I visited a firm that rents automation to small workshops, by the week or the month. They want a six-axis collaborative robot arm for picking, placing and screwdriving, and will take 1,000 a year.

**The work.** It carries 3 kg at 622 mm reach, and 5 kg for a moment. Every joint runs at 180°/s and turns at least 130° either way, except where the bench itself is in the way. Positions must repeat within ±0.05 mm. It works beside people without a fence, so it has to notice a contact and stop. If the power fails, it holds its pose.

**The life it leads.** Customers knock it, splash it and send it back dirty. It needs IP54, and no cable outside that can snag. One person carries it from van to bench, so 17 kg is the limit. The depot must be able to change a failed joint drive with hand tools, and wants few kinds of drive on the shelf.

**What it must fit:**
- Their bench plates have a round pad of 150 mm, four M6 threads on a 110 mm circle and two 5 mm pins on a 114 mm circle, at 12° and 168° from the front thread.
- Their grippers fit ISO 9409-1-50-4-M6 and plug into an 8-pole M12 socket with 24 V at 1.5 A.
- The control box gives 48 V and up to 25 A continuously. Ordinary work may take 280 W. Its two cables end in angled M12 plugs, L-coded for power and A-coded for signals. Its stop circuit cuts the supply and two separate stop lines.

**Our side.** We are a machine shop. We can't cut fine gears or wind motors here, and all assembly is by hand.

**Design reasoning**

## What the shoulder has to hold

The worst steady case is the arm stretched out level. The payload gives 3 × 9.81 × 0.622 = 18 N m at the shoulder. I estimate 10.9 kg of arm beyond that axis, centred 0.35 m out, which adds 37 N m. That makes 55 N m, or 68 N m with 5 kg. Tilting the wrist brings the tool face 520 + 143 = 663 mm out, which makes it 57 and 70 N m. The first wrist axis sees under 8 N m, of which the payload gives 3 × 9.81 × 0.143 = 4.2 N m.

Repeating within 0.05 mm at 622 mm means 17 arcseconds at the shoulder, so play in the gearing matters more than strength.

## Three parallel axes and an offset wrist

The base turns about a vertical axis. Shoulder, elbow and first wrist axis are parallel, and two crossed axes follow. The reach is 280 + 240 + 102 = 622 mm.

A wrist whose three axes meet in one point is easier to compute. But a wrist drive in its case is 79 mm across and 102 mm long with its cap, so three can't share one centre without belts or shafts. I offset them by 102 mm instead.

A forked elbow would keep forearm and upper arm in one plane. At a 130° fold, the near corner of the forearm tube would then lie 19 mm from the upper arm's centreline, inside its 44 mm radius. So the upper arm runs 114 mm beside the base axis, and a bend brings the forearm back over it. The tubes pass with 30 mm between them. At a 150° fold the wrist axis is still 240 × sin 30° = 120 mm from the upper arm's centreline, where the two radii need 84 mm.

## Two drives, three of each

One drive size throughout would suit the depot best. But a large joint weighs about 0.9 kg more than a small one. Three of them at the wrist would add 0.9 × 9.81 × (0.52 + 0.52 + 0.62) = 15 N m and take the shoulder to 70 N m, above its 64 N m rating. So there are two sizes.

For the gearing I weigh planetary against strain wave. A planetary gear with only 1 arcminute of play moves the tool by 0.18 mm at full reach, which fails. Both sizes therefore use a 100:1 hat-type strain wave gear. The flexspline is held and the circular spline drives, so the ratio is 101.

| | Base, shoulder, elbow | Wrist |
|---|---|---|
| Gear size | 20 | 14 |
| Rated (mean) / peak | 64 / 107 N m | 14 / 36 N m |
| Motor through the gear, at 73 % efficiency | 0.93 × 101 × 0.73 = 69 N m | 0.21 × 101 × 0.73 = 15 N m |
| Brake, seen at the joint | 1 × 101 = 101 N m | 0.3 × 101 = 30 N m |

A crossed roller bearing carries each output. One magnetic ring turns with the motor shaft and a second with the output, on either side of the one board that reads them.

The large case is 89 mm across: an 82 mm gear flange, 2 mm of seal each side and 1.5 mm of wall. The catalogue flange is 90 mm, so the gear maker has to supply a reduced one.

## Cables through the middle

Outside cables are ruled out, and a slip ring in every joint adds wear. Travel is under one turn, so the leads run loose through a slow-turning tube in each hollow motor shaft, with a 13 or 10 mm bore. They lie untwisted at mid-travel, and the twist spreads over their length.

Two 1.5 mm² pairs run as far as the elbow; 25 A over two pairs is 12.5 A on 13 A contacts. One 0.75 mm² pair goes on to the wrist. Each joint has its own drive board under the cap, and an earth core runs the whole way. One stop line feeds the gate drivers and the other the brake coils, and losing either closes the brakes.

At the box's 25 A the contacts have only 4 % in hand, and only if the two pairs share evenly. If one pair came loose, the other would overheat. So each large drive board has a 10 A fuse, and the one at the base joint, where both pairs from the inlet meet, carries the whole arm's current. One of 13 A would let the contacts run too hot for a long time. When a fuse blows, the 48 V behind it falls, and under 40 V a switch on each board closes its brake.

## Cases, tubes and what the foundry asks

Base, housings, tubes and elbow are A356, gravity die cast and ordered in T6. Milling them from solid would waste most of the block. Pressure die casting doesn't suit the housings, because the branch room widens behind its web and needs a sand core. Large housings share one outside shape and small ones another, so each die fills three places in every arm. The housings' barrels have 3.2 mm walls, with 1.2 mm of stock on machined seats.

The upper arm tube is 88.6 mm across with a 6 mm wall. Under 55 N m it bends by 55,000 × 170 / (72,000 × 1.33 million) = 0.0001 rad, about 0.05 mm at the tool. That is steady sag, not scatter.

Flanges, motor cups, rear plates, cap rings and tool end are turned from 6061. Motor shafts are 42CrMo4, hardened under the lip seals and ground. The cap centres are moulded in PC-ABS, the gaskets die cut from NBR, and the base plate laser cut.

## Screws that don't show

Twelve captive M3 screws hold a large drive to its link. At 1.8 N m each clamps with about 3,000 N, so friction carries 12 × 3,000 × 0.12 × 0.038 = 164 N m. With a 1.3 N m brake, an emergency stop with 5 kg at full stretch is estimated at 155 N m, which leaves friction only 6 % in hand. So the large brake has 1 N m, which is 0.3 × 101 = 30 N m less at the joint. Arm and payload have at least 10.9 × 0.35² + 5 × 0.663² = 3.5 kg m², and the motor's turning parts count as 0.9 there, so the load feels 3.5 / 4.4 = 0.8 of that. The stop comes down to 155 - 0.8 × 30 = 131 N m, and friction has a quarter in hand. It takes (155 - 70) / (131 - 70) = 1.4 times as long, and on the way down up to (1.3 × 101 - 70) / (101 - 70) = 2 times if friction in the gear doesn't help. The quarter in hand is gone if the screws clamp a fifth less, which tightening by torque can't rule out, so their clamping must be measured before release. If it falls short, the flange needs larger screws. In the wrist, six screws at 1.5 N m carry 58 N m against a 36 N m peak.

At the tube-to-housing seams, four screws lean 25° in a vee, so that their side forces cancel. A straight driver reaches two through the cap opening and two through the gear pocket.

## Building it and changing a drive

Each drive is built, greased, sealed and tested on the bench, and its leads are passed through then. It is screwed to its link through plain ways in the gear's bolt circle. The housing slides over it and is screwed from the cap side. Boards, plugs and caps follow, and the tool flange comes last.

To change a drive, the depot takes off cap and board, undoes the gear screws, draws off the housing and undoes the captive screws. The leads are then threaded through the new drive and the joint's zero is set again.

## Check against the brief

- **Payload:** met by gears and motors, with 57 N m against 64 rated, and 70 against 107 peak with 5 kg. The output bearings' tilting load is to be tested.
- **Reach:** met, 622 mm.
- **Speed:** not met in every move, and otherwise to be tested. 180°/s needs 30 × 101 = 3,030 rpm, 1 % above the motor's rating point. In the tight folds and the heaviest moves the controller must stay below that speed. The brief doesn't allow for that, so the firm must be asked.
- **Travel:** met, ±150° at the elbow and ±175° elsewhere against ±130°, with the wrist turned so that it clears upper arm and forearm. On a flat bench the elbow housing touches down with the upper arm about 110° from upright.
- **Repeatability:** to be tested.
- **Contact:** to be tested. It is sensed from motor current through the gear's friction, which is coarser than a torque sensor.
- **Holding without power:** met, 101 N m against 70 at the shoulder.
- **Mass:** met, 15 kg against 17 kg.
- **IP54:** to be tested. The captive screws stand outside the flange's O-ring, so only their heads stop water there. Should they leak, they need sealing washers.
- **No outside cables on the arm:** met. The two supply cables leave through a notch at the back of the foot.
- **Drive change and spares:** met, with hand tools and two kinds of drive.
- **Bench plate, tool face, tool socket, control box plugs:** met, except for the fit of the bench pins. The foot is 128 mm across on the 150 mm pad, with holes for the M6 screws on 110 mm and for the pins on 114 mm. The pin holes are drawn at 5 mm, without play, so they must be opened to a sliding fit. The tool face has the 50 mm ISO pattern, its socket bears 2 A, and the inlets are L- and A-coded.
- **280 W in ordinary work:** to be tested. The fuse at the base joint passes 10 × 48 = 480 W, and the controller slows the heaviest moves to stay under that.
- **Stop circuit:** to be tested, one line at a time.
- **1,000 a year, by hand:** not shown. Gears and motors are bought, but the hours for 6,000 drives must be worked out.

Four weak spots remain, and all stay open. There are no hard stops, so only the controller keeps the leads from being overwound. Each joint needs a stop. The emergency stop's 131 N m is above the gear's 107 N m peak, so the gear maker must allow it as a rare overload. The housing rim at the large seams is open to knocks and only 1.5 mm thick, or 1 mm at the zero marks. It must be thickened or shielded. The 30 mm between the folded tubes lets fingers pass, but not a hand, and the wrist folded back along the forearm leaves 14 mm with the tool pointing away, and nothing with it turned inward. The controller must bar the inward fold, which has no gap, slow the other two and back off at a touch. The squeeze is still to be measured against ISO/TS 15066. Where it is too hard, the gaps must grow, which adds weight.

The fuses with their brake switches, the weaker brake and the limits at the folds protect people, so no arm goes out to a customer before all three are tested.

design.py (build123d, millimetres) builds the pieces and their assembly, and ends with product, the parts list, where each made piece names the folder of its shop programs. Its other words: bodies: what moves as one, the first standing still; joins: how the copies of a body hold; joints: a tree, each at 0 in the pose drawn; couples: gears, screws, belts and cables; cables: drawn only; order: each copy with the way it comes from, and how far; show: about six seconds of the product at work; stands: false if it is held, hung or bolted down; mounted: what a wall, door or bench holds; yearly: how many are made in a year; spec: the ratings, loads, sizes and flows of such a product; drives: what moves each axis; tools: tool points with their payload; unit: two parts of one bought reducer or screw. Part 1 of 3:

FILE: design.py
"""Six-axis collaborative arm: 3 kg payload, 622 mm reach, six strain wave drives in two sizes."""

from collections import defaultdict
from dataclasses import dataclass
from functools import cache
from math import cos, hypot, pi, radians, sin, sqrt, tan
from types import SimpleNamespace

from build123d import *


# ---------------------------------------------------------------- axes
SHOULDER_HEIGHT = 140
UPPER_ARM = 280
FOREARM = 240
LEAN = 40
RISE = 30
TRAVEL, ELBOW_TRAVEL = 175, 150  # each way from the stretched, upright arm
SPEED = 180
RATIO = 101  # 100:1 gear with the flexspline held and the circular spline as output

# ---------------------------------------------------------------- fits, threads and walls
PLAY = 0.03  # off the diameter of a pilot that centres gear, brake or tool; these are turned to the gauge
FREE_PLAY = 0.07  # off the diameter of any other pilot
GLUE = 0.04  # bond line, on the diameter
TIGHT = 0.02  # interference of a press fit
BEARING_TIGHT = 0.01  # k5 seat of a ball bearing
TRACK_UNDER = 0.1  # a seal's track is this much under the bearing that passes over it
RUBBER_TIGHT = 0.4  # of a grommet in its bore
LEAD_IN = 0.5
EDGE = 0.3
PITCH = {2.5: 0.45, 3: 0.5, 4: 0.7, 5: 0.8, 6: 1.0, 12: 1.0, 15: 1.0, 16: 1.5}
CLEAR = {2.5: 2.9, 3: 3.4, 4: 4.5, 5: 5.5, 6: 6.6}
PIN_D, PIN_LENGTH, GEAR_PIN_LENGTH, PIN_SLIP, PIN_HOLE = 3, 10, 16, 3.1, 5.5  # clocking dowels and the holes that they slip into
SEAM = 0.5  # gap of a turning seam
MARK_D, MARK_DEPTH, MARK_LENGTH = 2, 0.5, 3.5  # zero marks
STOCK = 1.2  # machining stock on the castings
SPOT = 1  # depth of a spot face in a cast surface
OVERRUN = 12  # outer bodies and cores run this far past the faces that trim them
BARREL_WALL, BRANCH_WALL, ELBOW_WALL, WEB, BULKHEAD = 3.2, 4, 4, 9, 10
CAST_RADIUS = 3

# ---------------------------------------------------------------- alike in both sizes of joint
FLANGE_T, PILOT_DEPTH, GEAR_Z = 4, 3.5, 4.5  # rim and pilot of the output flange, and the seat of the circular spline in it
COLLAR_Z, COLLAR_WALL, SKIRT = 6, 1.5, 2  # the flange's collar and the output bearing's skirt, which both centre the circular spline
TUBE_FOOT, FLANGE_HUB = 9, 10  # the cable tube and its hub in the flange reach this far into the link
FLANGE_SCREW, FLANGE_THREAD = 10, 6.8  # captive M3 screws that hold a drive to its link, and their blind threads
HAT_PILOT, HAT_RECESS, RACE_GAP = 1.2, 1.8, 0.06  # pilots on both sides of the flexspline's bolt flange; between the rings of the output bearing
SEAM_SEAL_WALL, SEAM_SEAL_W, SEAM_SEAL_Z, MOUTH_RELIEF, MOUTH_Z = 2, 3, 0.7, 0.6, 8  # lip seal in a housing's mouth, and the room for the flange behind it
CORD, CORD_GROOVE_W, CORD_GROOVE_DEPTH = 1, 1.35, 0.78  # O-rings on the gear's faces
FACE_CORD, FACE_GROOVE_W, FACE_GROOVE_DEPTH = 1.5, 2, 1.15  # O-rings in the bolted faces of output flanges and link tubes
GEAR_SPOT_D, GEAR_PIN_ANGLE, MOTOR_FLANGE_T, MOTOR_FLOOR = 6, -22.5, 4.5, 2.5
CAM_Z, CAM_HUB, CAM_GAP = GEAR_Z + 1, 5, 0.5  # face of the wave generator, its hub, which stands out of the flexspline's mouth, and the gap to the nose seal
FLAT_DEPTH, FLAT_W = 0.5, 3.5  # flats on the motor shaft; the ends of the front pair keep the wave generator from sliding off
RELIEF_W, RELIEF_DEPTH = 1, 0.2  # run-outs for the wheel at its ground seats
PLATE_T, PLATE_FLOOR, SPRING_GAP = 7, 2, 1  # rear plate
SPRING_STRIP, SPRING_W, SPRING_FREE = 0.3, 2.2, 1.7  # wave washer behind the rear bearing
PLATE_SCREWS, PLATE_SINK_D = 4, 7.2
LEAD_SLOT = 14  # way out for the motor leads
BRAKE_T, BRAKE_GRIP, BRAKE_SCREWS, BRAKE_HUB = 13, 10, 4, 5
# Both code rings suit the iC-MU150: a master track of 32 pairs of 1.5 mm poles, and a nonius track of 31 pairs 3.6 further in
POLE_PAIRS, POLE_W, TRACK_PITCH = 32, 1.5, 3.6
READER_R = round(POLE_PAIRS * POLE_W / pi - TRACK_PITCH / 2, 1)  # midway between the tracks
CODE_D, CODE_BORE, CODE_T, READER_GAP = 34.5, 19.5, 1.5, 1.3  # from a board to a ring: the 0.9 chip and 0.4 of air
CODE_SEAT, CODE_LIP, CODE_BOSS, TUBE_BEARING_W = 5, 0.6, 5.1, 4  # hubs of the code rings, and the bearing of the cable tube
PILLAR_PCD, PILLARS, SHORT_PILLAR, LONG_PILLAR, PILLAR_STUD = 43, 4, 5, 9, 5
BOARD_T, BOARD_HOLE = 1.6, 2.7
ENCODER_BOARD_D, ENCODER_BORE = 52, 17
# Molex Micro-Fit+, single row, 3 mm pitch: right-angle socket and its plug
WAY, SOCKET_DEEP, SOCKET_HIGH, SOCKET_ENDS, PLUG_IN, PLUG_OUT = 3, 9.9, 4.4, 6.65, 6.5, 7.5
SOCKET_PINS, SOCKET_PEGS, PEG_D, PEG_INSET = 8.92, 4.6, 3, 2.15  # pins and pegs behind the mouth
HARNESS_WAYS, MOTOR_WAYS, MOTOR_MOUTH = 2, 5, 19
SIGNAL_PLUG, SIGNAL_LIFT = 2, 2.1  # a JST GH plug stands this far out of its socket, and this high
RIBBON_MOUTH, RIBBON_INSET, RIBBON_LIFT, SENSOR_MOUTH = 24.5, 3.5, 1.5, 24.5  # JST SH sockets on top of encoder board and drive board
TAG_T, TAG_BARREL, TAG_REACH = 0.6, 3.2, 6.5  # ring tags of the earth wire
CAP_RIM, CAP_HEIGHT, CAP_SCREWS, CAP_SEAT, CAP_POCKET_D = 2, 4.5, 4, 1.6, 6.2
CAP_LIP, CAP_REBATE, DISC_T = 0.9, 1.1, 2.3
GASKET_T, GASKET_GAP, GASKET_PLAY, GASKET_BRIM = 1, 0.8, 0.2, 0.8
LAND_W, LAND_RADIUS = 5, 2.5  # solid lands under the cap screws, which set the gasket's squeeze
LUG_LENGTH, CAP_THREAD = 12, 7.5
SPIGOT, LINK_PIN_ANGLE = 5, 20  # ends of the link tubes
# The link screws stand in a vee, so that their side forces cancel: a straight driver reaches two through the cap opening and two through the gear pocket
SLANT, SLANT_GRIP, SLANT_SPOT, SLANT_SEAT = 25, 7.5, 2, 22


@dataclass(eq=False)
class Size:
    """One size of joint. Heights run along its axis, from the face of the link that carries its output toward its cap."""

    name: str
    d: float  # housing
    length: float  # to the seat of the cap
    branch_z: float
    branch_x: float  # from the axis to the face of the branch
    blend: float
    disc_d: float  # centre of the cap
    cap_pcd: float
    gear: int  # catalogue size of the strain wave gear
    gear_d: float  # its flange
    gear_pcd: float
    output_pcd: float
    output_bolts: int  # M3 screws from the output flange into the bearing
    gear_bolts: tuple  # on the gear's circle, in each quarter, from the branch: M3 screws that hold the drive in its housing
    tie_bolt: float  # the screw that ties gear and motor into one unit
    driver_ways: tuple  # plain holes through which the captive flange screws are driven
    flange_bolts: tuple  # those screws, all round
    gear_screw: int  # length
    output_screw: int  # length
    spline_d: float  # circular spline
    spline_t: float
    race_t: float  # crossed roller bearing
    flex_d: float  # bore of the flexspline
    hat_t: float  # its flange
    ledge_t: float  # the ledge in the housing that the drive is screwed to
    stator_d: float
    rotor_d: float
    stack: float
    end_turns: float
    bearing: tuple  # number, bore, outside, width and shoulder of the motor's ball bearings
    spring: tuple  # waves of their preload washer, and its force in N as fitted
    tube_bearing: tuple  # number, bore and outside of the cable tube's ball bearing
    nose_seal: tuple  # bore, outside, width
    motor_seal: tuple
    brake_d: float
    brake_pcd: float
    link_wall: float  # of the link tube
    spigot_d: float
    link_screw: int  # thread of the slanted screws
    link_spot_d: float
    link_screws_at: tuple  # where they cross the seam: to each side, toward the cap and toward the gear
    rated: float  # N m at the joint: the mean torque that the gear bears; the motor gives 7 to 10 % more through it, at 73 % efficiency
    peak: float

    def __post_init__(self):
        self.tube_d = self.d - 0.4  # branches and link tubes are as thick as the barrels; 0.2 a side is left for the blend to run out
        self.room_d = self.d - 2 * BARREL_WALL
        self.motor_d = self.stator_d + 6.5
        self.plate_d = self.stator_d + 1
        self.ledge_d = self.motor_d + 0.5
        self.pilot_d = self.spline_d
        self.seam_seal_d = self.gear_d + 2 * SEAM_SEAL_WALL
        self.race_d = self.output_pcd + 9
        self.brim_d = self.race_d - 2
        self.link_pin_r = self.d / 2 - 7.5
        self.flange_cord_d = self.gear_pcd - 9
        self.link_cord_d = self.d - 9
        self.lip_d = self.d - 2 * CAP_LIP
        self.rebate_d = self.disc_d + 2 * CAP_REBATE
        _, self.journal_d, self.bearing_d, self.bearing_w, self.collar_d = self.bearing
        _, self.cable_tube_d, self.tube_bearing_d = self.tube_bearing
        self.spring_d = self.bearing_d - 0.4
        self.nose_d = self.nose_seal[0]
        self.cam_hub_d = self.nose_d + 8
        self.track_d = self.journal_d - TRACK_UNDER
        self.brake_pilot_d = self.bearing_d - 4
        self.shaft_bore = self.cable_tube_d + 1
        self.cable_bore = self.cable_tube_d - 2
        self.code_hub_d = self.tube_bearing_d + 3
        # the stack, from the output to the cap
        self.nose_seal_top = CAM_Z - CAM_HUB - CAM_GAP
        self.nose_seal_z = self.nose_seal_top - self.nose_seal[2]
        self.set_screw_z = CAM_Z - CAM_HUB / 2
        self.race_z = GEAR_Z + self.spline_t
        self.cam_shoulder_z = self.race_z - 1
        self.hat_z = self.race_z + self.race_t
        self.motor_z = self.hat_z + self.hat_t
        self.ledge_z = self.motor_z + MOTOR_FLANGE_T
        self.ledge_top = self.ledge_z + self.ledge_t
        self.outer_race_z = self.ledge_z - 0.5 - self.gear_screw
        self.floor_z = self.motor_z + MOTOR_FLOOR
        self.front_bearing_z = self.floor_z - 1 - self.bearing_w
        self.motor_seal_z = self.front_bearing_z - 1 - self.motor_seal[2]
        self.stack_z = self.floor_z + 1 + self.end_turns
        self.stack_top = self.stack_z + self.stack
        self.plate_z = self.stack_top + self.end_turns + 1
        self.brake_z = self.plate_z + PLATE_T
        self.spring_z = self.brake_z - PLATE_FLOOR - SPRING_GAP
        self.rear_bearing_z = self.spring_z - self.bearing_w
        self.hub_z = self.spring_z + SPRING_GAP
        self.brake_top = self.brake_z + BRAKE_T
        self.encoder_z = self.brake_top + SHORT_PILLAR
        self.motor_code_z = self.encoder_z - READER_GAP - CODE_T
        self.tube_bearing_z = self.motor_code_z - 0.1 - TUBE_BEARING_W
        self.shaft_end = self.tube_bearing_z - CODE_LIP
        self.output_code_z = self.encoder_z + BOARD_T + READER_GAP
        self.tube_top = self.output_code_z + CODE_BOSS
        self.board_z = self.encoder_z + BOARD_T + LONG_PILLAR


# The catalogue flange of a size 20 gear, 90 mm, is wider than the housing, so its maker supplies it with a reduced one.
# J2 holds 55 N m and J4 8 N m with 3 kg at full stretch.
LARGE = Size(
    "Large", d=89, length=110, branch_z=59, branch_x=55, blend=8, disc_d=71, cap_pcd=81,
    gear=20, gear_d=82, gear_pcd=76, output_pcd=58, output_bolts=16, gear_bolts=(0, 30, 60), tie_bolt=10, driver_ways=(20, 50, 80),
    flange_bolts=tuple(range(20, 360, 30)), gear_screw=20, output_screw=20,
    spline_d=66, spline_t=9, race_t=15.5, flex_d=50, hat_t=3, ledge_t=6,
    stator_d=62, rotor_d=37, stack=24, end_turns=4, bearing=(6804, 20, 32, 7, 23.5), spring=(4, 42), tube_bearing=(6702, 15, 21),
    nose_seal=(19, 27, 4), motor_seal=(20, 26, 4),
    brake_d=60, brake_pcd=53, link_wall=6, spigot_d=28, link_screw=5, link_spot_d=9.5, link_screws_at=(20, 20, -22), rated=64, peak=107)
SMALL = Size(
    "Small", d=79, length=97.5, branch_z=53, branch_x=49, blend=6, disc_d=61.5, cap_pcd=71,
    gear=14, gear_d=70, gear_pcd=64, output_pcd=44, output_bolts=8, gear_bolts=(30, 60), tie_bolt=0, driver_ways=(15, 45, 75),
    flange_bolts=(15, 75, 135, 195, 255, 315), gear_screw=16, output_screw=16,
    spline_d=52, spline_t=7, race_t=13, flex_d=35, hat_t=2.5, ledge_t=5,
    stator_d=50, rotor_d=29, stack=14, end_turns=3.5, bearing=(6803, 17, 26, 5, 19.5), spring=(3, 27), tube_bearing=(6701, 12, 18),
    nose_seal=(16, 22, 3), motor_seal=(17, 23, 3),
    brake_d=50, brake_pcd=43, link_wall=3, spigot_d=24, link_screw=4, link_spot_d=8, link_screws_at=(17, 17, -20), rated=14, peak=36)

ARM_OFFSET = LARGE.branch_x + LARGE.branch_z  # the upper arm beside J1
WRIST_OFFSET = SMALL.branch_x + SMALL.branch_z  # along J4 to J5, and along J5 to J6

# ---------------------------------------------------------------- base
BASE_D, BASE_RIM, BASE_NECK_Z, BASE_BLEND = 128, 15, 67, 12
BASE_HEIGHT = SHOULDER_HEIGHT - LARGE.branch_z
BASE_BOLTS, BASE_PCD, POCKET_Z, POCKET_ROOT, POCKET_RADIUS, POCKET_ANGLE = 4, 110, 20, 47, 6.5, 105
BASE_WALL, BASE_DRAFT, BASE_LEDGE_Z, BASE_WELL_D = 5, 2, 52, 69
BASE_PIN_D, BASE_PIN_DEPTH, BASE_PIN_PCD, BASE_PIN_ANGLES = 5, 8, 114, (12, 168)  # two pins in the bench, on which it fits one way only
BASE_PLATE_D, BASE_PLATE_T, BASE_PLATE_PCD, BASE_PLATE_SCREWS = 82, 1.5, 76, 4
INLET_D, INLET_REACH, INLET_OUT, INLET_SPACING, EARTH_STUD_R = 16, 7, 13, 24, 22
NOTCH_W, NOTCH_H, NOTCH_ANGLE = 22, 14, 205  # way out at the rear for the two cables, which end in angled M12 plugs

# ---------------------------------------------------------------- links
ELBOW_REACH = 58  # from J3 to the seam of the forearm tube
ELBOW_BACK, ELBOW_THROAT = 0.77, 0.55  # how full its outer and inner curves are
UPPER_TUBE = UPPER_ARM - 2 * LARGE.branch_x
FORE_TUBE = FOREARM - ELBOW_REACH - SMALL.branch_x
SHOULDER_CLOCK, ELBOW_CLOCK = 40, -20  # the bolt patterns for the drives of J2 and J3, from the zero marks
TUBE_NECK = 3  # wall of a tube's spigot
ELBOW_SCREWS, ELBOW_PCD, ELBOW_SPOT_D, ACCESS_D = 4, 54, 10, 11  # driven through the far end of the forearm tube

# ---------------------------------------------------------------- tool end, measured from the J6 seam
SLEEVE, TOOL_RIM, TOOL_FACE = 14, 42, 47
# ISO 9409-1-50-4-M6
BOSS_D, TOOL_PCD, TOOL_HOLES, TOOL_THREAD, RECESS_D, RECESS_DEPTH, TOOL_PIN_D = 63, 50, 4, 8, 31.5, 10, 6
RIM_PCD, RIM_SCREWS, RIM_POCKET_D, RIM_POCKET = 70, 8, 6, 3.5
PORT_Z, PORT_D, PORT_POCKET_D, PORT_POCKET = 28, 12, 15, 3  # M12 x 1 seats of the buttons
SOCKET_D, SOCKET_SUNK = 15, 1.5  # M15 x 1 seat of the tool socket
SOCKET_ANGLE, BUTTON_ANGLES = 90, (0, 180)
TOOL_ROOM_D, TOOL_ROOM_TOP, SLEEVE_ROOM_D, SLEEVE_SPIGOT, RIM_THREAD, TOOL_PIN_ANGLE = 60, 35, 55, 5, 7, 45
SLEEVE_BORE, SLEEVE_PILOT = 26, PILOT_DEPTH + 0.4
TOOL_CORD, TOOL_GROOVE_Z, TOOL_GROOVE_W, TOOL_GROOVE_D = 1.5, 15.5, 2, 57.6
PORT_BACK, TOOL_PLUG_R, TOOL_PLUG_HIGH, TOOL_WAY = 22, 14, 6, 2  # rear of socket and buttons, and their JST PH headers on the tool board
TOOL_BOARD_Z = WEB + SHORT_PILLAR

UP = (Align.CENTER, Align.CENTER, Align.MIN)
DOWN = (Align.CENTER, Align.CENTER, Align.MAX)


# ================================================================ features
def turn(*corners, mode=Mode.ADD):
    """Revolves a half section about z. Corners are (diameter, z); a third number is a chamfer or, if negative, a radius."""
    with BuildSketch(Plane.XZ) as half:
        Polygon(*[(d / 2, z) for d, z, *_ in corners], align=None)
        for d, z, size in (c for c in corners if len(c) == 3):
            corner = half.vertices().sort_by_distance((d / 2, z, 0))[0]
            chamfer(corner, size) if size > 0 else fillet(corner, -size)
    revolve(half.sketch, Axis.Z, mode=mode)


def ring(bore, d, z0, z1, mode=Mode.ADD):
    turn((bore, z0), (d, z0), (d, z1), (bore, z1), mode=mode)


def circle_of(pcd, count, first=0.0, z=0.0):
    return [Pos(0, 0, z) * place for place in PolarLocations(pcd / 2, count, first).local_locations]


def radial(r, z, angle):
    """A place on a round face; its z points outward."""
    return Rot(0, 0, angle) * Pos(r, 0, z) * Rot(0, 90, 0)


def drill(places, d, depth):
    with Locations(*places):
        Cylinder(d / 2, depth, align=DOWN, mode=Mode.SUBTRACT)


def tap(places, d, depth):
    """Blind threads; the tap drill runs on for two pitches."""
    drill(places, d, depth)
    drill(places, d - PITCH[d], depth + 2 * PITCH[d])


def bore(place, d, depth):
    """A pilot bore with its lead-in."""
    drill([place], d, depth)
    with Locations(place):
        Cone(d / 2, d / 2 + LEAD_IN, LEAD_IN, align=DOWN, mode=Mode.SUBTRACT)


def face_groove(face, bore_d):
    """For an O-ring of that bore; the face's z points into the piece."""
    with BuildSketch(Plane(face)) as groove:
        Circle(bore_d / 2 + FACE_GROOVE_W)
        Circle(bore_d / 2, mode=Mode.SUBTRACT)
    extrude(groove.sketch, amount=FACE_GROOVE_DEPTH, mode=Mode.SUBTRACT)


def zero_marks(face, d, length=MARK_LENGTH):
    drill([face * p for p in circle_of(d + MARK_D - 2 * MARK_DEPTH, 2)], MARK_D, length)


def at_angles(pcd, angles, z=0.0):
    return [Rot(0, 0, angle) * Pos(pcd / 2, 0, z) for angle in angles]


def in_quarters(angles):
    return [quarter + angle for quarter in range(0, 360, 90) for angle in angles]


def output_bolts(j, z=0.0):
    return circle_of(j.output_pcd, j.output_bolts, 0, z)


def gear_bolts(j, z=0.0):
    return at_angles(j.gear_pcd, in_quarters(j.gear_bolts), z)


def tie_bolts(j, z=0.0):
    return at_angles(j.gear_pcd, in_quarters([j.tie_bolt]), z)


def driver_ways(j, z=0.0):
    return at_angles(j.gear_pcd, in_quarters(j.driver_ways), z)


def flange_bolts(j, z=0.0):
    return at_angles(j.gear_pcd, j.flange_bolts, z)


def output_pin(j, z=0.0):
    return at_angles(j.output_pcd, [180 / j.output_bolts], z)


def gear_pin(j, z=0.0):
    """On the gear's circle: the dowel of the motor flange, and that of the output flange."""
    return at_angles(j.gear_pcd, [GEAR_PIN_ANGLE], z)


def cap_screws(j, z=0.0):
    return circle_of(j.cap_pcd, CAP_SCREWS, 45, z)


def pillars(z=0.0):
    return circle_of(PILLAR_PCD, PILLARS, 45, z)


def plate_screws(j, d):
    return [radial(d / 2, j.plate_z + PLATE_T / 2, 45 + k * 360 / PLATE_SCREWS) for k in range(PLATE_SCREWS)]


def output_seat(j, face, d, clock=0, depth=WEB + SPOT):
    """What a link gives the output of a drive: pilot bore, blind threads, dowel hole and zero marks."""
    bore(face, j.pilot_d, depth)
    tap([face * Rot(0, 0, clock) * p for p in flange_bolts(j)], 3, FLANGE_THREAD)
    drill([face * Rot(0, 0, clock) * p for p in gear_pin(j)], PIN_SLIP, PIN_HOLE)
    zero_marks(face, d)


def link_pin(j, side=1):
    return Rot(0, 0, side * LINK_PIN_ANGLE) * Pos(j.link_pin_r, 0, 0)


def slanted_screws(j, leans=(1, -1)):
    """Where the link screws cross a seam. The seam's z points into the tube and its x toward the cap.
    Each place's z points to the head, which leans toward the cap (1) or toward the gear (-1)."""
    side, high, low = j.link_screws_at
    return [Pos(high if lean > 0 else low, y, 0) * Rot(0, 180 - lean * SLANT, 0) for lean in leans for y in (-side, side)]


def tube_seam(j):
    """The face of a branch that takes a tube, in its housing."""
    return Location(Plane((j.branch_x, 0, j.branch_z), x_dir=(0, 0, 1), z_dir=(1, 0, 0)))


def output_seam(j):
    """The face of a branch that takes the next drive."""
    return tube_seam(j) * Rot(0, 0, 90)


# ================================================================ housings
@cache
def tee(j):
    """The outside of a housing before its three ends are faced."""
    with BuildPart() as part:
        with Locations((0, 0, -OVERRUN)):
            Cylinder(j.d / 2, j.length + 2 * OVERRUN, align=UP, rotation=(0, 0, 180))
        with BuildSketch(Plane((0, 0, j.branch_z), x_dir=(0, 0, -1), z_dir=(1, 0, 0))):
            Circle(j.tube_d / 2)
        extrude(amount=j.branch_x + OVERRUN)
        fillet(part.edges().filter_by(GeomType.BSPLINE), j.blend)
    return part.part


@cache
def housing_core(j, branch_bore):
    """The cored room of a housing: gear pocket, ledge, motor room with four lugs for the cap, and the branch behind its web"""
    floor, top = j.ledge_top + SPOT, j.length + OVERRUN
    pocket_d, ledge_d, cored_d = j.gear_d - 2 * STOCK, j.ledge_d - 2 * STOCK, branch_bore - 2 * STOCK
    with BuildPart() as pilot:
        turn((0, OVERRUN), (cored_d, OVERRUN), (cored_d, -WEB - SPOT, -1.5), (0, -WEB - SPOT))
    with BuildPart() as branch:
        with BuildSketch(Plane((0, 0, j.branch_z), x_dir=(0, 0, -1), z_dir=(1, 0, 0))):
            Circle(j.tube_d / 2 - BRANCH_WALL)
        extrude(amount=j.branch_x - WEB)
        split(bisect_by=Plane.XY.offset(floor))
        fillet(branch.faces().sort_by(Axis.X)[-1].edges(), 1.5)
        with Locations(tube_seam(j)):
            add(pilot.part)
    with BuildPart() as room:
        turn((0, -OVERRUN), (pocket_d, -OVERRUN), (pocket_d, j.ledge_z - STOCK, -CAST_RADIUS), (ledge_d, j.ledge_z - STOCK),
             (ledge_d, floor), (j.room_d, floor, -1.5), (j.room_d, top), (0, top))
        add(branch.part)
        with BuildSketch(Plane.XY.offset(j.length - LUG_LENGTH)):
            with PolarLocations(j.cap_pcd / 2 + 4, CAP_SCREWS, 45):
                SlotCenterToCenter(8, j.cap_pcd - j.disc_d)
        extrude(amount=LUG_LENGTH + OVERRUN, mode=Mode.SUBTRACT)
    return room.part


def housing(j, takes_tube, clock=0):
    """Barrel with a blended branch, which takes either a link tube or the output of the next drive."""
    with BuildPart() as part:
        add(tee(j))
        with Locations((j.branch_x, 0, SEAM)):
            Box(2 * j.d, 2 * j.d, j.length - SEAM, align=(Align.MAX, Align.CENTER, Align.MIN), mode=Mode.INTERSECT)
        add(housing_core(j, j.spigot_d if takes_tube else j.pilot_d), mode=Mode.SUBTRACT)
        # seats of the seam seal, the gear and the motor flange, each with its lead-in
        seal_top, relief_d = SEAM_SEAL_Z + SEAM_SEAL_W, j.gear_d + 2 * MOUTH_RELIEF
        turn((0, SEAM), (j.seam_seal_d + 2 * EDGE, SEAM), (j.seam_seal_d, SEAM + EDGE), (j.seam_seal_d, seal_top), (relief_d, seal_top), (relief_d, MOUTH_Z),
             (j.gear_d, MOUTH_Z + MOUTH_RELIEF), (j.gear_d, j.ledge_z), (j.ledge_d, j.ledge_z), (j.ledge_d, j.ledge_top + 1), (0, j.ledge_top + 1), mode=Mode.SUBTRACT)
        drill(gear_bolts(j, j.ledge_top + 3), GEAR_SPOT_D, 3)
        drill(gear_bolts(j, j.ledge_top), CLEAR[3], j.ledge_t)
        drill(gear_pin(j, j.ledge_z + 3.5), PIN_SLIP, 3.5)
        tap(cap_screws(j, j.length), 3, CAP_THREAD)
        zero_marks(Pos(0, 0, SEAM + MARK_LENGTH), j.d)
        if takes_tube:
            seam = tube_seam(j)
            bore(seam, j.spigot_d, WEB + SPOT)
            drill([seam * link_pin(j)], PIN_SLIP, 6)
            seats = [seam * p * Pos(0, 0, SLANT_GRIP) for p in slanted_screws(j)]
            drill(seats, CLEAR[j.link_screw], SLANT_GRIP + 4)
            drill([p * Pos(0, 0, SLANT_SEAT) for p in seats], j.link_spot_d, SLANT_SEAT)
            zero_marks(output_seam(j), j.tube_d)
        else:
            output_seat(j, output_seam(j), j.tube_d, clock)
    return part.part


def make_shoulder_housing():
    return housing(LARGE, takes_tube=False, clock=SHOULDER_CLOCK)


def make_arm_housing():
    return housing(LARGE, takes_tube=True)


def make_forearm_housing():
    return housing(SMALL, takes_tube=True)


def make_wrist_housing():
    return housing(SMALL, takes_tube=False)


# ================================================================ base
def pocket_tip(root, radius):
    """Where the flanks of a bolt pocket would meet."""
    return root + radius - radius / sin(radians(POCKET_ANGLE / 2))


def pocket_outline(root, radius):
    """A bolt pocket seen from above: a vee with a round bottom, `root` from the axis."""
    half, tip, mouth = radians(POCKET_ANGLE / 2), pocket_tip(root, radius), BASE_D / 2 + 6
    with BuildSketch() as vee:
        Polygon((tip, 0), (mouth, -(mouth - tip) * tan(half)), (mouth, (mouth - tip) * tan(half)), align=None)
        fillet(vee.vertices().sort_by(Axis.X)[0], radius)
    return vee.sketch


@cache
def base_core():
    """The hollow of the base: a thin skirt, a boss behind each bolt pocket, and a ledge for the closing plate"""
    lean = 2 * tan(radians(BASE_DRAFT))
    skirt_d, ledge, roof = BASE_D - 2 * BASE_WALL, BASE_LEDGE_Z - STOCK, BASE_HEIGHT - WEB
    ledge_d = skirt_d - (BASE_D - LARGE.d) * (ledge - BASE_RIM) / (BASE_NECK_Z - BASE_RIM)
    with BuildPart() as boss:
        extrude(Plane.XY.offset(BASE_LEDGE_Z) * pocket_outline(POCKET_ROOT - BASE_WALL, POCKET_RADIUS + BASE_WALL),
                amount=-(BASE_LEDGE_Z + OVERRUN), taper=BASE_DRAFT)
    with BuildPart() as room:
        turn((0, -OVERRUN), (skirt_d + lean * (BASE_RIM + OVERRUN), -OVERRUN), (skirt_d, BASE_RIM), (ledge_d, ledge, -CAST_RADIUS),
             (BASE_WELL_D, ledge), (BASE_WELL_D - lean * (roof - ledge), roof, -1.5), (0, roof))
        with PolarLocations(0, BASE_BOLTS):
            add(boss.part, mode=Mode.SUBTRACT)
        flanks = room.edges().filter_by(GeomType.BSPLINE).filter_by(lambda edge: hypot((edge @ 0.5).X, (edge @ 0.5).Y) > POCKET_ROOT + CAST_RADIUS)
        fillet(flanks, CAST_RADIUS)
    return room.part


BASE_SEAM = Pos(0, 0, BASE_HEIGHT) * Rot(0, 0, 90)
BASE_PLATE_HOLES = [p * Rot(180, 0, 0) for p in circle_of(BASE_PLATE_PCD, BASE_PLATE_SCREWS, 45, BASE_LEDGE_Z)]
BASE_PINS = [p * Rot(180, 0, 0) for p in at_angles(BASE_PIN_PCD, BASE_PIN_ANGLES)]
POWER_INLET, SIGNAL_INLET = (Rot(0, 0, NOTCH_ANGLE) * Pos(0, side * INLET_SPACING / 2, 0) for side in (1, -1))
EARTH_STUD = Rot(0, 0, NOTCH_ANGLE) * Pos(-EARTH_STUD_R, 0, 0)


def make_base():
    with BuildPart() as part:
        turn((0, 0), (BASE_D, 0, EDGE), (BASE_D, BASE_RIM, -BASE_BLEND), (LARGE.d, BASE_NECK_Z, -BASE_BLEND),
             (LARGE.d, BASE_HEIGHT, EDGE), (0, BASE_HEIGHT))
        add(base_core(), mode=Mode.SUBTRACT)
        pocket = pocket_outline(POCKET_ROOT, POCKET_RADIUS)
        with BuildSketch(Plane.XY.offset(POCKET_Z)):
            with PolarLocations(0, BASE_BOLTS):
                add(pocket)
        extrude(amount=BASE_NECK_Z - POCKET_Z, mode=Mode.SUBTRACT)
        drill(circle_of(BASE_PCD, BASE_BOLTS, z=POCKET_Z), CLEAR[6], POCKET_Z)
        drill(BASE_PINS, BASE_PIN_D, BASE_PIN_DEPTH)
        with Locations(Rot(0, 0, NOTCH_ANGLE)):
            Box(BASE_D, NOTCH_W, NOTCH_H, align=(Align.MIN, Align.CENTER, Align.MIN), mode=Mode.SUBTRACT)
        drill([Pos(0, 0, BASE_LEDGE_Z)], BASE_PLATE_D + 1, 2 * CAST_RADIUS)  # seat of the closing plate
        tap(BASE_PLATE_HOLES, 3, CAP_THREAD)
        output_seat(LARGE, BASE_SEAM, LARGE.d)
    return part.part


def make_base_plate():
    """Closes the base, bedded on flange sealant, and carries the two inlets and the earth stud"""
    with BuildPart() as part:
        with BuildSketch():
            Circle(BASE_PLATE_D / 2)
            with Locations(POWER_INLET, SIGNAL_INLET):
                Circle(INLET_D / 2 + 0.15, mode=Mode.SUBTRACT)
            with Locations(EARTH_STUD):
                Circle(CLEAR[4] / 2, mode=Mode.SUBTRACT)
            with PolarLocations(BASE_PLATE_PCD / 2, BASE_PLATE_SCREWS, 45):
                Circle(CLEAR[3] / 2, mode=Mode.SUBTRACT)
        extrude(amount=BASE_PLATE_T)
    return part.part


# ================================================================ links
@cache
def tube_core(j, length):
    """The cored room between the two bulkheads of a link tube"""
    neck_d, room_d = j.spigot_d - 2 * TUBE_NECK - 2 * STOCK, j.tube_d - 2 * j.link_wall
    with BuildPart() as room:
        turn((0, -SPIGOT - OVERRUN), (neck_d, -SPIGOT - OVERRUN), (neck_d, BULKHEAD), (room_d, BULKHEAD, -CAST_RADIUS),
             (room_d, length - BULKHEAD, -CAST_RADIUS), (neck_d, length - BULKHEAD), (neck_d, length + SPIGOT + OVERRUN), (0, length + SPIGOT + OVERRUN))
    return room.part


def far_end(length):
    """The seam at the far end of a tube, with z pointing into the tube."""
    return Pos(0, 0, length) * Rot(180, 0, 0)


def tube_blank(j, length):
    """A link tube with a spigot, a dowel hole and an O-ring groove at each end."""
    spigot_d, neck_d = j.spigot_d - FREE_PLAY, j.spigot_d - 2 * TUBE_NECK
    with BuildPart() as part:
        turn((neck_d, -SPIGOT, LEAD_IN), (spigot_d, -SPIGOT, LEAD_IN), (spigot_d, 0), (j.tube_d, 0, EDGE), (j.tube_d, length, EDGE),
             (spigot_d, length), (spigot_d, length + SPIGOT, LEAD_IN), (neck_d, length + SPIGOT, LEAD_IN))
        add(tube_core(j, length), mode=Mode.SUBTRACT)
        for end in (Pos(), far_end(length)):
            drill([end * link_pin(j) * Rot(180, 0, 0)], PIN_D - TIGHT, PIN_LENGTH / 2)
            face_groove(end, j.link_cord_d)
    return part.part


def slanted_depth(j):
    return BULKHEAD / cos(radians(SLANT)) + j.link_screw / 2 + 0.5


def slanted_threads(j, seam):
    places = [seam * p for p in slanted_screws(j)]
    drill([p * Pos(0, 0, 4) for p in places], CLEAR[j.link_screw], 4 + SLANT_SPOT)
    drill(places, j.link_screw, slanted_depth(j))


def make_upper_arm_tube():
    with BuildPart() as part:
        add(tube_blank(LARGE, UPPER_TUBE))
        slanted_threads(LARGE, Pos())
        slanted_threads(LARGE, far_end(UPPER_TUBE))
    return part.part


def make_forearm_tube():
    with BuildPart() as part:
        add(tube_blank(SMALL, FORE_TUBE))
        slanted_threads(SMALL, far_end(FORE_TUBE))
        drill(circle_of(ELBOW_PCD, ELBOW_SCREWS, z=FORE_TUBE), ACCESS_D, BULKHEAD + 1)
        drill(circle_of(ELBOW_PCD, ELBOW_SCREWS, z=BULKHEAD + 1), ELBOW_SPOT_D, 1 + SPOT)
        drill(circle_of(ELBOW_PCD, ELBOW_SCREWS, z=BULKHEAD), CLEAR[5], BULKHEAD)
    return part.part


@cache
def bend(wall=0.0):
    """The elbow's outside, or what lies `wall` inside it: one sweep from the circle of J3 (axis z) to that of the forearm (axis x)."""
    big, small, top = LARGE.d / 2 - wall, SMALL.tube_d / 2 - wall, LARGE.branch_x

    def guide(x, z, full):
        start, corner, end = Vector(x, 0, top), Vector(x, 0, z), Vector(ELBOW_REACH, 0, z)
        return start, start + (corner - start) * full, end + (corner - end) * full, end

    # each section is an ellipse from the back to the throat; it leaves both seams square, so that the skin runs on into its neighbours
    rows = list(zip(guide(-big, -small, ELBOW_BACK), guide(big, small, ELBOW_THROAT), (big, big, small, small)))
    sides = []
    for side in (-1, 1):
        net = []
        for back, throat, half_width in rows:
            middle, across, out = (back + throat) / 2, Vector(0, half_width, 0), (throat - back) * side
            net.append([middle + across, middle + across + out, middle - across + out, middle - across])
        sides.append(Face.make_bezier_surface(net, [[1, 1 / 3, 1 / 3, 1]] * len(net)))
    rims = [e for face in sides for e in face.edges()]
    ends = [Face(Wire([e for e in rims if on_seam(e.center())])) for on_seam in (lambda p: p.Z > top - 0.01, lambda p: p.X > ELBOW_REACH - 0.01)]
    return Solid(Shell(sides + ends))


ELBOW_OUTPUT = Pos(0, 0, LARGE.branch_x)
ELBOW_TUBE = Location(Plane((ELBOW_REACH, 0, 0), x_dir=(0, 0, -1), z_dir=(1, 0, 0)))


@cache
def elbow_core():
    """The cored room between the elbow's two webs"""
    with BuildPart() as room:
        add(bend(ELBOW_WALL))
        with Locations((ELBOW_REACH - WEB, 0, LARGE.branch_x - WEB)):
            Box(2 * LARGE.d, 2 * LARGE.d, 2 * LARGE.d, align=(Align.MAX, Align.CENTER, Align.MAX), mode=Mode.INTERSECT)
        fillet([edge for web in room.faces().filter_by(GeomType.PLANE) for edge in web.edges()], 2)
        for face, d in ((ELBOW_OUTPUT, LARGE.pilot_d), (ELBOW_TUBE, SMALL.spigot_d)):
            with Locations(face * Pos(0, 0, OVERRUN)):
                Cylinder(d / 2 - STOCK, OVERRUN + WEB + 1, align=DOWN)
    return room.part


def make_elbow():
    with BuildPart() as part:
        add(bend())
        add(elbow_core(), mode=Mode.SUBTRACT)
        output_seat(LARGE, ELBOW_OUTPUT, LARGE.d, ELBOW_CLOCK)
        bore(ELBOW_TUBE, SMALL.spigot_d, WEB + SPOT)
        drill([ELBOW_TUBE * link_pin(SMALL)], PIN_SLIP, 6)
        drill([ELBOW_TUBE * p for p in circle_of(ELBOW_PCD, ELBOW_SCREWS)], 5, WEB + SPOT)
    return part.part


# ================================================================ caps
def gasket_seat(j, play=0.0):
    """The gasket's outline runs inside the lip of the ring and round the lands of its screws"""
    with BuildSketch() as seat:
        Circle(j.lip_d / 2 - play)
        with PolarLocations(j.cap_pcd / 2 + 3, CAP_SCREWS, 45):
            SlotCenterToCenter(6, LAND_W + 2 * play, mode=Mode.SUBTRACT)
        lands = seat.edges().filter_by(GeomType.LINE)
        fillet([edge.vertices().sort_by_distance((0, 0, 0))[-1] for edge in lands], LAND_RADIUS - play)
    return seat.sketch


def cap_blank(j):
    with BuildPart() as part:
        turn((j.d, 0), (j.d, CAP_RIM), (j.disc_d + 0.6, CAP_HEIGHT), (j.disc_d, CAP_HEIGHT), (j.disc_d, CAP_HEIGHT - DISC_T, EDGE),
             (j.rebate_d, CAP_HEIGHT - DISC_T), (j.rebate_d, 0))
    return part.part


def cap_ring(j):
    with BuildPart() as part:
        add(cap_blank(j))
        extrude(gasket_seat(j), amount=GASKET_GAP, mode=Mode.SUBTRACT)
        drill(cap_screws(j, CAP_HEIGHT), CAP_POCKET_D, CAP_HEIGHT - CAP_SEAT)
        drill(cap_screws(j, CAP_SEAT), CLEAR[3], CAP_SEAT)
    return part.part


def cap_disc(j):
    """The flat centre of a cap; its brim is bonded into the ring, which seals the two."""
    face_d, brim_d, under = j.disc_d - 0.3, j.rebate_d - 0.3, CAP_HEIGHT - DISC_T
    with BuildPart() as part:
        turn((0, under), (face_d - 4.4, under, -0.8), (face_d - 4, GASKET_GAP), (brim_d, GASKET_GAP), (brim_d - 0.1, under),
             (face_d, under, -0.45), (face_d - 0.1, CAP_HEIGHT, 0.4), (0, CAP_HEIGHT))
    return part.part


def cap_gasket(j):
    with BuildPart() as part:
        extrude(gasket_seat(j, GASKET_PLAY), amount=GASKET_T)
        drill([Pos(0, 0, GASKET_T)], j.disc_d - 2 * GASKET_BRIM, GASKET_T)
    return part.part


def make_large_cap_ring():
    return cap_ring(LARGE)


def make_small_cap_ring():
    return cap_ring(SMALL)


def make_large_cap_disc():
    return cap_disc(LARGE)


def make_small_cap_disc():
    return cap_disc(SMALL)


def make_large_cap_gasket():
    return cap_gasket(LARGE)


def make_small_cap_gasket():
    return cap_gasket(SMALL)

# ================================================================ made pieces of a drive, at their heights in the joint
def output_flange(j):
    """Joins the drive to its link. It centres the circular spline, clears the wave generator's hub and carries cable tube and nose seal;
    the seam seal runs on its hard anodised rim"""
    pilot_d, collar_d, recess_d, seal_d = j.pilot_d - FREE_PLAY, j.spline_d + 2 * COLLAR_WALL, j.cam_hub_d + 2, j.nose_seal[1]
    hub_d = seal_d + 3
    with BuildPart() as part:
        turn((j.cable_bore, -FLANGE_HUB), (hub_d, -FLANGE_HUB, EDGE), (hub_d, -PILOT_DEPTH), (pilot_d, -PILOT_DEPTH, EDGE), (pilot_d, 0), (j.gear_d, 0, EDGE),
             (j.gear_d, FLANGE_T, LEAD_IN), (collar_d, FLANGE_T), (collar_d, COLLAR_Z, EDGE), (j.spline_d, COLLAR_Z, EDGE), (j.spline_d, GEAR_Z),
             (recess_d, GEAR_Z, EDGE), (recess_d, j.nose_seal_top), (seal_d, j.nose_seal_top, LEAD_IN), (seal_d, j.nose_seal_z),
             (j.cable_tube_d, j.nose_seal_z, EDGE), (j.cable_tube_d, -TUBE_FOOT), (j.cable_bore, -TUBE_FOOT))
        drill(output_bolts(j, GEAR_Z), CLEAR[3], GEAR_Z)
        drill(output_bolts(j), GEAR_SPOT_D, PILOT_DEPTH)
        drill(output_pin(j, GEAR_Z), PIN_D - TIGHT, GEAR_Z + PILOT_DEPTH)
        drill(flange_bolts(j, FLANGE_T), CLEAR[3], FLANGE_T)
        drill(gear_pin(j, FLANGE_T), PIN_D - TIGHT, FLANGE_T)
        face_groove(Pos(), j.flange_cord_d)
    return part.part


def cable_tube(j):
    """Turns with the output: shields the harness from the motor shaft and brings the output angle to the rear, where it runs in a bearing of its own"""
    d = j.cable_tube_d - PLAY
    with BuildPart() as part:
        turn((j.cable_bore, -TUBE_FOOT), (d, -TUBE_FOOT, EDGE), (d, j.tube_top, EDGE), (j.cable_bore, j.tube_top))
    return part.part


def shaft_flats(j):
    """From and to of the flats for the wave generator's set screws and for the brake hub."""
    return (j.set_screw_z - FLAT_W / 2, j.set_screw_z + FLAT_W / 2), (j.hub_z + 1, j.shaft_end)


def ground_seats(j):
    """Nose, seal track, front journal and rear journal of the motor shaft: diameter, from, to, and where the relief at the shoulder starts."""
    journal_d, track_end, collar = j.journal_d + BEARING_TIGHT, j.front_bearing_z - 0.3, j.front_bearing_z + j.bearing_w
    return ((j.nose_d - PLAY, j.nose_seal_z + 0.5, j.cam_shoulder_z, j.cam_shoulder_z - RELIEF_W), (j.track_d, j.cam_shoulder_z, track_end, track_end - RELIEF_W),
            (journal_d, track_end, collar, collar - RELIEF_W), (journal_d, j.rear_bearing_z, j.hub_z, j.rear_bearing_z))


def motor_shaft(j, stock=0.0):
    """Hollow shaft: nose for the wave generator, seal track, two bearing journals, rotor seat, tail for brake hub and code hub.
    It is hardened where the two lip seals run; `stock` is what the lathe leaves on the ground seats"""
    (tail_d, start, *_), (_, _, track_end, _), (bearing_d, _, collar, _), _ = seats = ground_seats(j)
    nose_d, track_d, journal_d = (d + 2 * stock for d in (tail_d, j.track_d, bearing_d))
    rotor_d, stop_d, rotor_z, end = j.collar_d - GLUE, j.collar_d + 1.5, j.stack_z - 0.5, j.shaft_end
    with BuildPart() as part:
        turn((j.shaft_bore, start), (nose_d, start, LEAD_IN + stock), (nose_d, j.cam_shoulder_z), (track_d, j.cam_shoulder_z, 0.2 + stock),
             (track_d, track_end), (journal_d, track_end), (journal_d, collar), (j.collar_d, collar), (j.collar_d, rotor_z - 2), (stop_d, rotor_z - 2),
             (stop_d, rotor_z), (rotor_d, rotor_z), (rotor_d, j.rear_bearing_z, 0.2), (journal_d, j.rear_bearing_z), (journal_d, j.hub_z, 0.2 + stock),
             (tail_d, j.hub_z), (tail_d, end, EDGE), (j.shaft_bore, end))
        for d, *_, relief in seats:
            ring(d - 2 * RELIEF_DEPTH, j.collar_d, relief, relief + RELIEF_W, Mode.SUBTRACT)
        for z0, z1 in shaft_flats(j):
            with Locations(*circle_of(j.nose_d - 2 * FLAT_DEPTH, 2, z=z0)):
                Box(2, j.nose_d, z1 - z0, align=(Align.MIN, Align.CENTER, Align.MIN), mode=Mode.SUBTRACT)
    return part.part


def code_hub(j):
    """On the tail of the motor shaft: carries the motor's code ring, and holds the bearing of the cable tube"""
    foot, under, top, lip_d = j.shaft_end - CODE_SEAT, j.brake_top + 0.6, j.motor_code_z + 1, j.tube_bearing_d - 3.4
    seat_d, ring_d, rim_d = j.tube_bearing_d - BEARING_TIGHT, CODE_D + GLUE, CODE_D + 2
    with BuildPart() as part:
        turn((j.nose_d, foot, EDGE), (j.code_hub_d, foot, EDGE), (j.code_hub_d, under), (rim_d, under, EDGE), (rim_d, top), (ring_d, top, EDGE),
             (ring_d, j.motor_code_z), (seat_d, j.motor_code_z, EDGE), (seat_d, j.tube_bearing_z), (lip_d, j.tube_bearing_z),
             (lip_d, j.shaft_end), (j.nose_d, j.shaft_end))
    return part.part


def lead_slot_z(j):
    return j.stack_top + 0.5


def motor_housing(j):
    """Cup for the stator, centred in the flexspline's bolt flange; its hub holds the front bearing and the seal that keeps the gear's grease out of the motor"""
    flange_d, pilot_d, hub_d, seal_d = j.gear_d - FREE_PLAY, j.brim_d - PLAY, j.bearing_d + 5, j.motor_seal[1]
    front, pilot_z, top, relief_d, turns_d = j.motor_seal_z - 1, j.motor_z - HAT_PILOT, j.brake_z + 1, j.bearing_d - 2.5, j.stator_d - 2
    with BuildPart() as part:
        turn((j.journal_d + 2, front), (hub_d, front, LEAD_IN), (hub_d, pilot_z), (pilot_d, pilot_z, EDGE), (pilot_d, j.motor_z),
             (flange_d, j.motor_z, EDGE), (flange_d, j.ledge_z, LEAD_IN), (j.motor_d, j.ledge_z), (j.motor_d, top, LEAD_IN),
             (j.plate_d, top, LEAD_IN), (j.plate_d, j.plate_z), (j.stator_d, j.plate_z), (j.stator_d, j.stack_z), (turns_d, j.stack_z),
             (turns_d, j.floor_z), (j.bearing_d, j.floor_z, LEAD_IN), (j.bearing_d, j.front_bearing_z), (relief_d, j.front_bearing_z),
             (relief_d, j.front_bearing_z - 0.5), (seal_d, j.front_bearing_z - 0.5), (seal_d, j.motor_seal_z), (j.journal_d + 2, j.motor_seal_z))
        drill(gear_bolts(j, j.ledge_z) + driver_ways(j, j.ledge_z), CLEAR[3], MOTOR_FLANGE_T)
        drill(tie_bolts(j, j.ledge_z), 3, MOTOR_FLANGE_T)
        drill(gear_pin(j, j.ledge_z), PIN_D - TIGHT, MOTOR_FLANGE_T)
        with Locations(*plate_screws(j, j.motor_d)):
            CounterSinkHole(CLEAR[3] / 2, PLATE_SINK_D / 2, 4, 90)
        with Locations((0, j.motor_d / 2, lead_slot_z(j))):
            Box(LEAD_SLOT, 12, top, align=UP, mode=Mode.SUBTRACT)
    return part.part


def rear_plate(j):
    """Holds the rear bearing and its spring, and carries the brake"""
    d, hub_d = j.plate_d - FREE_PLAY, j.bearing_d + 4
    with BuildPart() as part:
        turn((j.bearing_d, j.rear_bearing_z, LEAD_IN), (hub_d, j.rear_bearing_z, EDGE), (hub_d, j.plate_z), (d, j.plate_z, EDGE), (d, j.brake_z, EDGE),
             (j.brake_pilot_d, j.brake_z, EDGE), (j.brake_pilot_d, j.hub_z), (j.bearing_d, j.hub_z))
        drill(circle_of(j.brake_pcd, BRAKE_SCREWS, z=j.brake_z), 2.5, PLATE_T)
        tap(plate_screws(j, j.plate_d), 3, 6.5)
    return part.part


def make_large_output_flange():
    return output_flange(LARGE)


def make_small_output_flange():
    return output_flange(SMALL)


def make_large_cable_tube():
    return cable_tube(LARGE)


def make_small_cable_tube():
    return cable_tube(SMALL)


def make_large_motor_shaft():
    return motor_shaft(LARGE)


def make_small_motor_shaft():
    return motor_shaft(SMALL)


def make_large_code_hub():
    return code_hub(LARGE)


def make_small_code_hub():
    return code_hub(SMALL)


def make_large_motor_housing():
    return motor_housing(LARGE)


def make_small_motor_housing():
    return motor_housing(SMALL)


def make_large_rear_plate():
    return rear_plate(LARGE)


def make_small_rear_plate():
    return rear_plate(SMALL)


# ================================================================ boards
@dataclass(eq=False)
class Layout:
    """A round board with the harness's way in its middle
    A socket's origin is the middle of its mouth, on the board, and its plug comes from +x. Sockets face the "axis" or the housing's "branch"."""

    piece: str
    d: float
    bore_d: float
    power: dict
    signal: dict
    motor: tuple = ()


def on_board(x, y=0.0, angle=0):
    return Rot(0, 0, angle) * Pos(x, y, BOARD_T)


MOTOR_SOCKET = on_board(MOTOR_MOUTH, angle=90)
FUSE_SPOT = on_board(-15, 23.5)  # on the large drive boards, beside the motor plug
DRIVE_BOARD = Layout("Drive board", 70, LARGE.cable_bore + 2, {"axis": [on_board(-18, y) for y in (5.5, -5.5)], "branch": [on_board(21, y) for y in (5.5, -5.5)]},
                     {"axis": on_board(-13.5, -5.5, 90), "branch": on_board(25, 17)}, (MOTOR_SOCKET,))
WRIST_BOARD = Layout("Wrist drive board", 60, SMALL.cable_bore + 2, {"axis": [on_board(-15.5, 5)], "branch": [on_board(18.5, -5)]},
                     {"axis": on_board(-15.5, -6), "branch": on_board(22, 6)}, (MOTOR_SOCKET,))
TOOL_BOARD = Layout("Tool board", 54, WRIST_BOARD.bore_d, {"axis": WRIST_BOARD.power["axis"]}, {"axis": WRIST_BOARD.signal["axis"]})
EARTH_TAGS = {"axis": (2, 30), "branch": (3, 0)}  # which pillar's screw holds the tag, and the way that it points


def earth_tag(side):
    pillar, angle = EARTH_TAGS[side]
    return Pos(pillars(BOARD_T)[pillar].position) * Rot(0, 0, angle)


def ribbon_mouth(board):
    return board.d / 2 - RIBBON_INSET


def socket_pegs(ways):
    half = (ways - 1) * WAY / 2 - PEG_INSET
    return [Pos(-SOCKET_PEGS, y, 0) for y in ((-half, half) if half > 0 else (0,))]


def round_board(d, bore_d, power=(), motor=()):
    with BuildPart() as part:
        ring(bore_d, d, 0, BOARD_T)
        drill(pillars(BOARD_T), BOARD_HOLE, BOARD_T)
        for place, ways in [(p, HARNESS_WAYS) for side in power for p in side] + [(p, MOTOR_WAYS) for p in motor]:
            drill([place * peg for peg in socket_pegs(ways)], PEG_D, BOARD_T)
    return part.part


def harness_board(board):
    return round_board(board.d, board.bore_d, board.power.values(), board.motor)


def make_drive_board():
    return harness_board(DRIVE_BOARD)


def make_wrist_drive_board():
    return harness_board(WRIST_BOARD)


def make_encoder_board():
    return round_board(ENCODER_BOARD_D, ENCODER_BORE)


def make_tool_board():
    return harness_board(TOOL_BOARD)


# ================================================================ tool end; z runs from the J6 seam to the tool face, x to the pin hole
TOOL_SEAM = Rot(180, 0, 0)


def rim_screws(z):
    return circle_of(RIM_PCD, RIM_SCREWS, 180 / RIM_SCREWS, z)


def tool_pin(z):
    return circle_of(RIM_PCD, 1, TOOL_PIN_ANGLE, z)


def port(angle, depth=0.0):
    return radial(SMALL.d / 2 - depth, PORT_Z, angle)


def make_tool_sleeve():
    spigot_d, top, groove_top = TOOL_ROOM_D - FREE_PLAY, SLEEVE + SLEEVE_SPIGOT, TOOL_GROOVE_Z + TOOL_GROOVE_W
    with BuildPart() as part:
        turn((SLEEVE_BORE, 0), (SMALL.d, 0, EDGE), (SMALL.d, SLEEVE, 0.2), (spigot_d, SLEEVE), (spigot_d, TOOL_GROOVE_Z), (TOOL_GROOVE_D, TOOL_GROOVE_Z),
             (TOOL_GROOVE_D, groove_top), (spigot_d, groove_top), (spigot_d, top, LEAD_IN), (SLEEVE_ROOM_D, top), (SLEEVE_ROOM_D, WEB), (SLEEVE_BORE, WEB))
        output_seat(SMALL, TOOL_SEAM, SMALL.d, depth=SLEEVE_PILOT)
        drill(pillars(WEB), 2.5, WEB)
        tap(rim_screws(SLEEVE), 3, RIM_THREAD)
        drill(tool_pin(SLEEVE), PIN_D - TIGHT, PIN_LENGTH / 2)
    return part.part


def make_tool_flange():
    recess_z = TOOL_FACE - RECESS_DEPTH
    with BuildPart() as part:
        turn((0, TOOL_ROOM_TOP), (TOOL_ROOM_D, TOOL_ROOM_TOP), (TOOL_ROOM_D, SLEEVE, 0.8), (SMALL.d, SLEEVE, 0.2), (SMALL.d, TOOL_RIM, LEAD_IN),
             (BOSS_D - PLAY, TOOL_RIM), (BOSS_D - PLAY, TOOL_FACE, LEAD_IN), (RECESS_D, TOOL_FACE, LEAD_IN), (RECESS_D, recess_z), (0, recess_z))
        tap(circle_of(TOOL_PCD, TOOL_HOLES, 45, TOOL_FACE), 6, TOOL_THREAD)
        drill(circle_of(TOOL_PCD, 1, z=TOOL_FACE), TOOL_PIN_D, TOOL_THREAD)
        drill(rim_screws(TOOL_RIM), RIM_POCKET_D, RIM_POCKET)
        drill(rim_screws(TOOL_RIM), CLEAR[3], TOOL_RIM - SLEEVE)
        drill(tool_pin(SLEEVE + 6), PIN_SLIP, 6)
        buttons = [port(angle) for angle in BUTTON_ANGLES]
        drill(buttons, PORT_POCKET_D, PORT_POCKET)
        drill(buttons, PORT_D, 12)
        drill([port(SOCKET_ANGLE)], SOCKET_D, 12)
    return part.part


# ================================================================ bought: gear, motor, brake, encoders
def spline_cord_d(j):
    return j.output_pcd + 4


def hat_cord_d(j):
    return j.gear_pcd - 8


def cord_grooves(bore_d, z0, z1):
    """An O-ring groove in both faces of a ring of the gear."""
    for z in (z0, z1 - CORD_GROOVE_DEPTH):
        ring(bore_d, bore_d + 2 * CORD_GROOVE_W, z, z + CORD_GROOVE_DEPTH, Mode.SUBTRACT)


def cord_seats(z0, z1):
    return Pos(0, 0, z0 + CORD_GROOVE_DEPTH / 2), Pos(0, 0, z1 - CORD_GROOVE_DEPTH / 2)


def make_circular_spline(j):
    with BuildPart() as part:
        turn((j.flex_d + 1.8, GEAR_Z), (j.spline_d - PLAY, GEAR_Z, EDGE), (j.spline_d - PLAY, j.race_z), (j.flex_d + 1.8, j.race_z, EDGE))
        cord_grooves(spline_cord_d(j), GEAR_Z, j.race_z)
        drill(output_bolts(j, j.race_z), CLEAR[3], j.spline_t)
        drill(output_pin(j, j.race_z), PIN_SLIP, j.spline_t)
    return part.part


def make_flexspline(j):
    """Hat type: a thin sleeve, a diaphragm and a bolt flange, whose spigot centres it in the output bearing."""
    sleeve_d, teeth_d, spigot_d = j.flex_d + 0.8, j.flex_d + 1.6, j.race_d + RACE_GAP - PLAY
    face, foot = j.motor_z - HAT_RECESS, j.hat_z - HAT_PILOT
    with BuildPart() as part:
        turn((j.flex_d, GEAR_Z + 0.5), (teeth_d, GEAR_Z + 0.5), (teeth_d, j.race_z), (sleeve_d, j.race_z + 1), (sleeve_d, face - 0.5),
             (j.brim_d, face - 0.5), (j.brim_d, foot), (spigot_d, foot, EDGE), (spigot_d, j.hat_z), (j.gear_d - 0.1, j.hat_z), (j.gear_d - 0.1, j.motor_z),
             (j.brim_d, j.motor_z), (j.brim_d, face), (j.flex_d, face))
        cord_grooves(hat_cord_d(j), j.hat_z, j.motor_z)
        drill(gear_bolts(j, j.motor_z) + tie_bolts(j, j.motor_z) + driver_ways(j, j.motor_z), CLEAR[3], j.hat_t)
        drill(gear_pin(j, j.motor_z), PIN_SLIP, j.hat_t)
    return part.part


def set_screws(j):
    return [radial(j.nose_d / 2 - FLAT_DEPTH + 4, j.set_screw_z, angle) for angle in (0, 180)]


def make_wave_generator(j):
    """Cam with its flexible ball bearing, and a hub with two set screws."""
    d, z0, z1, foot = j.flex_d - 0.1, CAM_Z, j.cam_shoulder_z, CAM_Z - CAM_HUB
    with BuildPart() as part:
        turn((j.nose_d, foot), (j.cam_hub_d, foot), (j.cam_hub_d, z0), (d, z0), (d, z1, LEAD_IN), (j.nose_d, z1))
        for z in (z0, z1 - 0.8):
            ring(d - 7, d - 2.4, z, z + 0.8, Mode.SUBTRACT)
        drill([p * Pos(0, 0, 1) for p in set_screws(j)], 3, 5)
    return part.part


def raceway(j, play=0.0):
    """The vee of a crossed roller bearing, from below."""
    d, middle = j.race_d + play, (j.outer_race_z + j.hat_z - HAT_PILOT) / 2
    return (d, middle - 1.5), (d - 3, middle), (d, middle + 1.5)


def race_thread(j):
    return j.output_screw - j.race_z + 1.5


def race_threads(j):
    return [p * Rot(180, 0, 0) for p in output_bolts(j, j.race_z)]
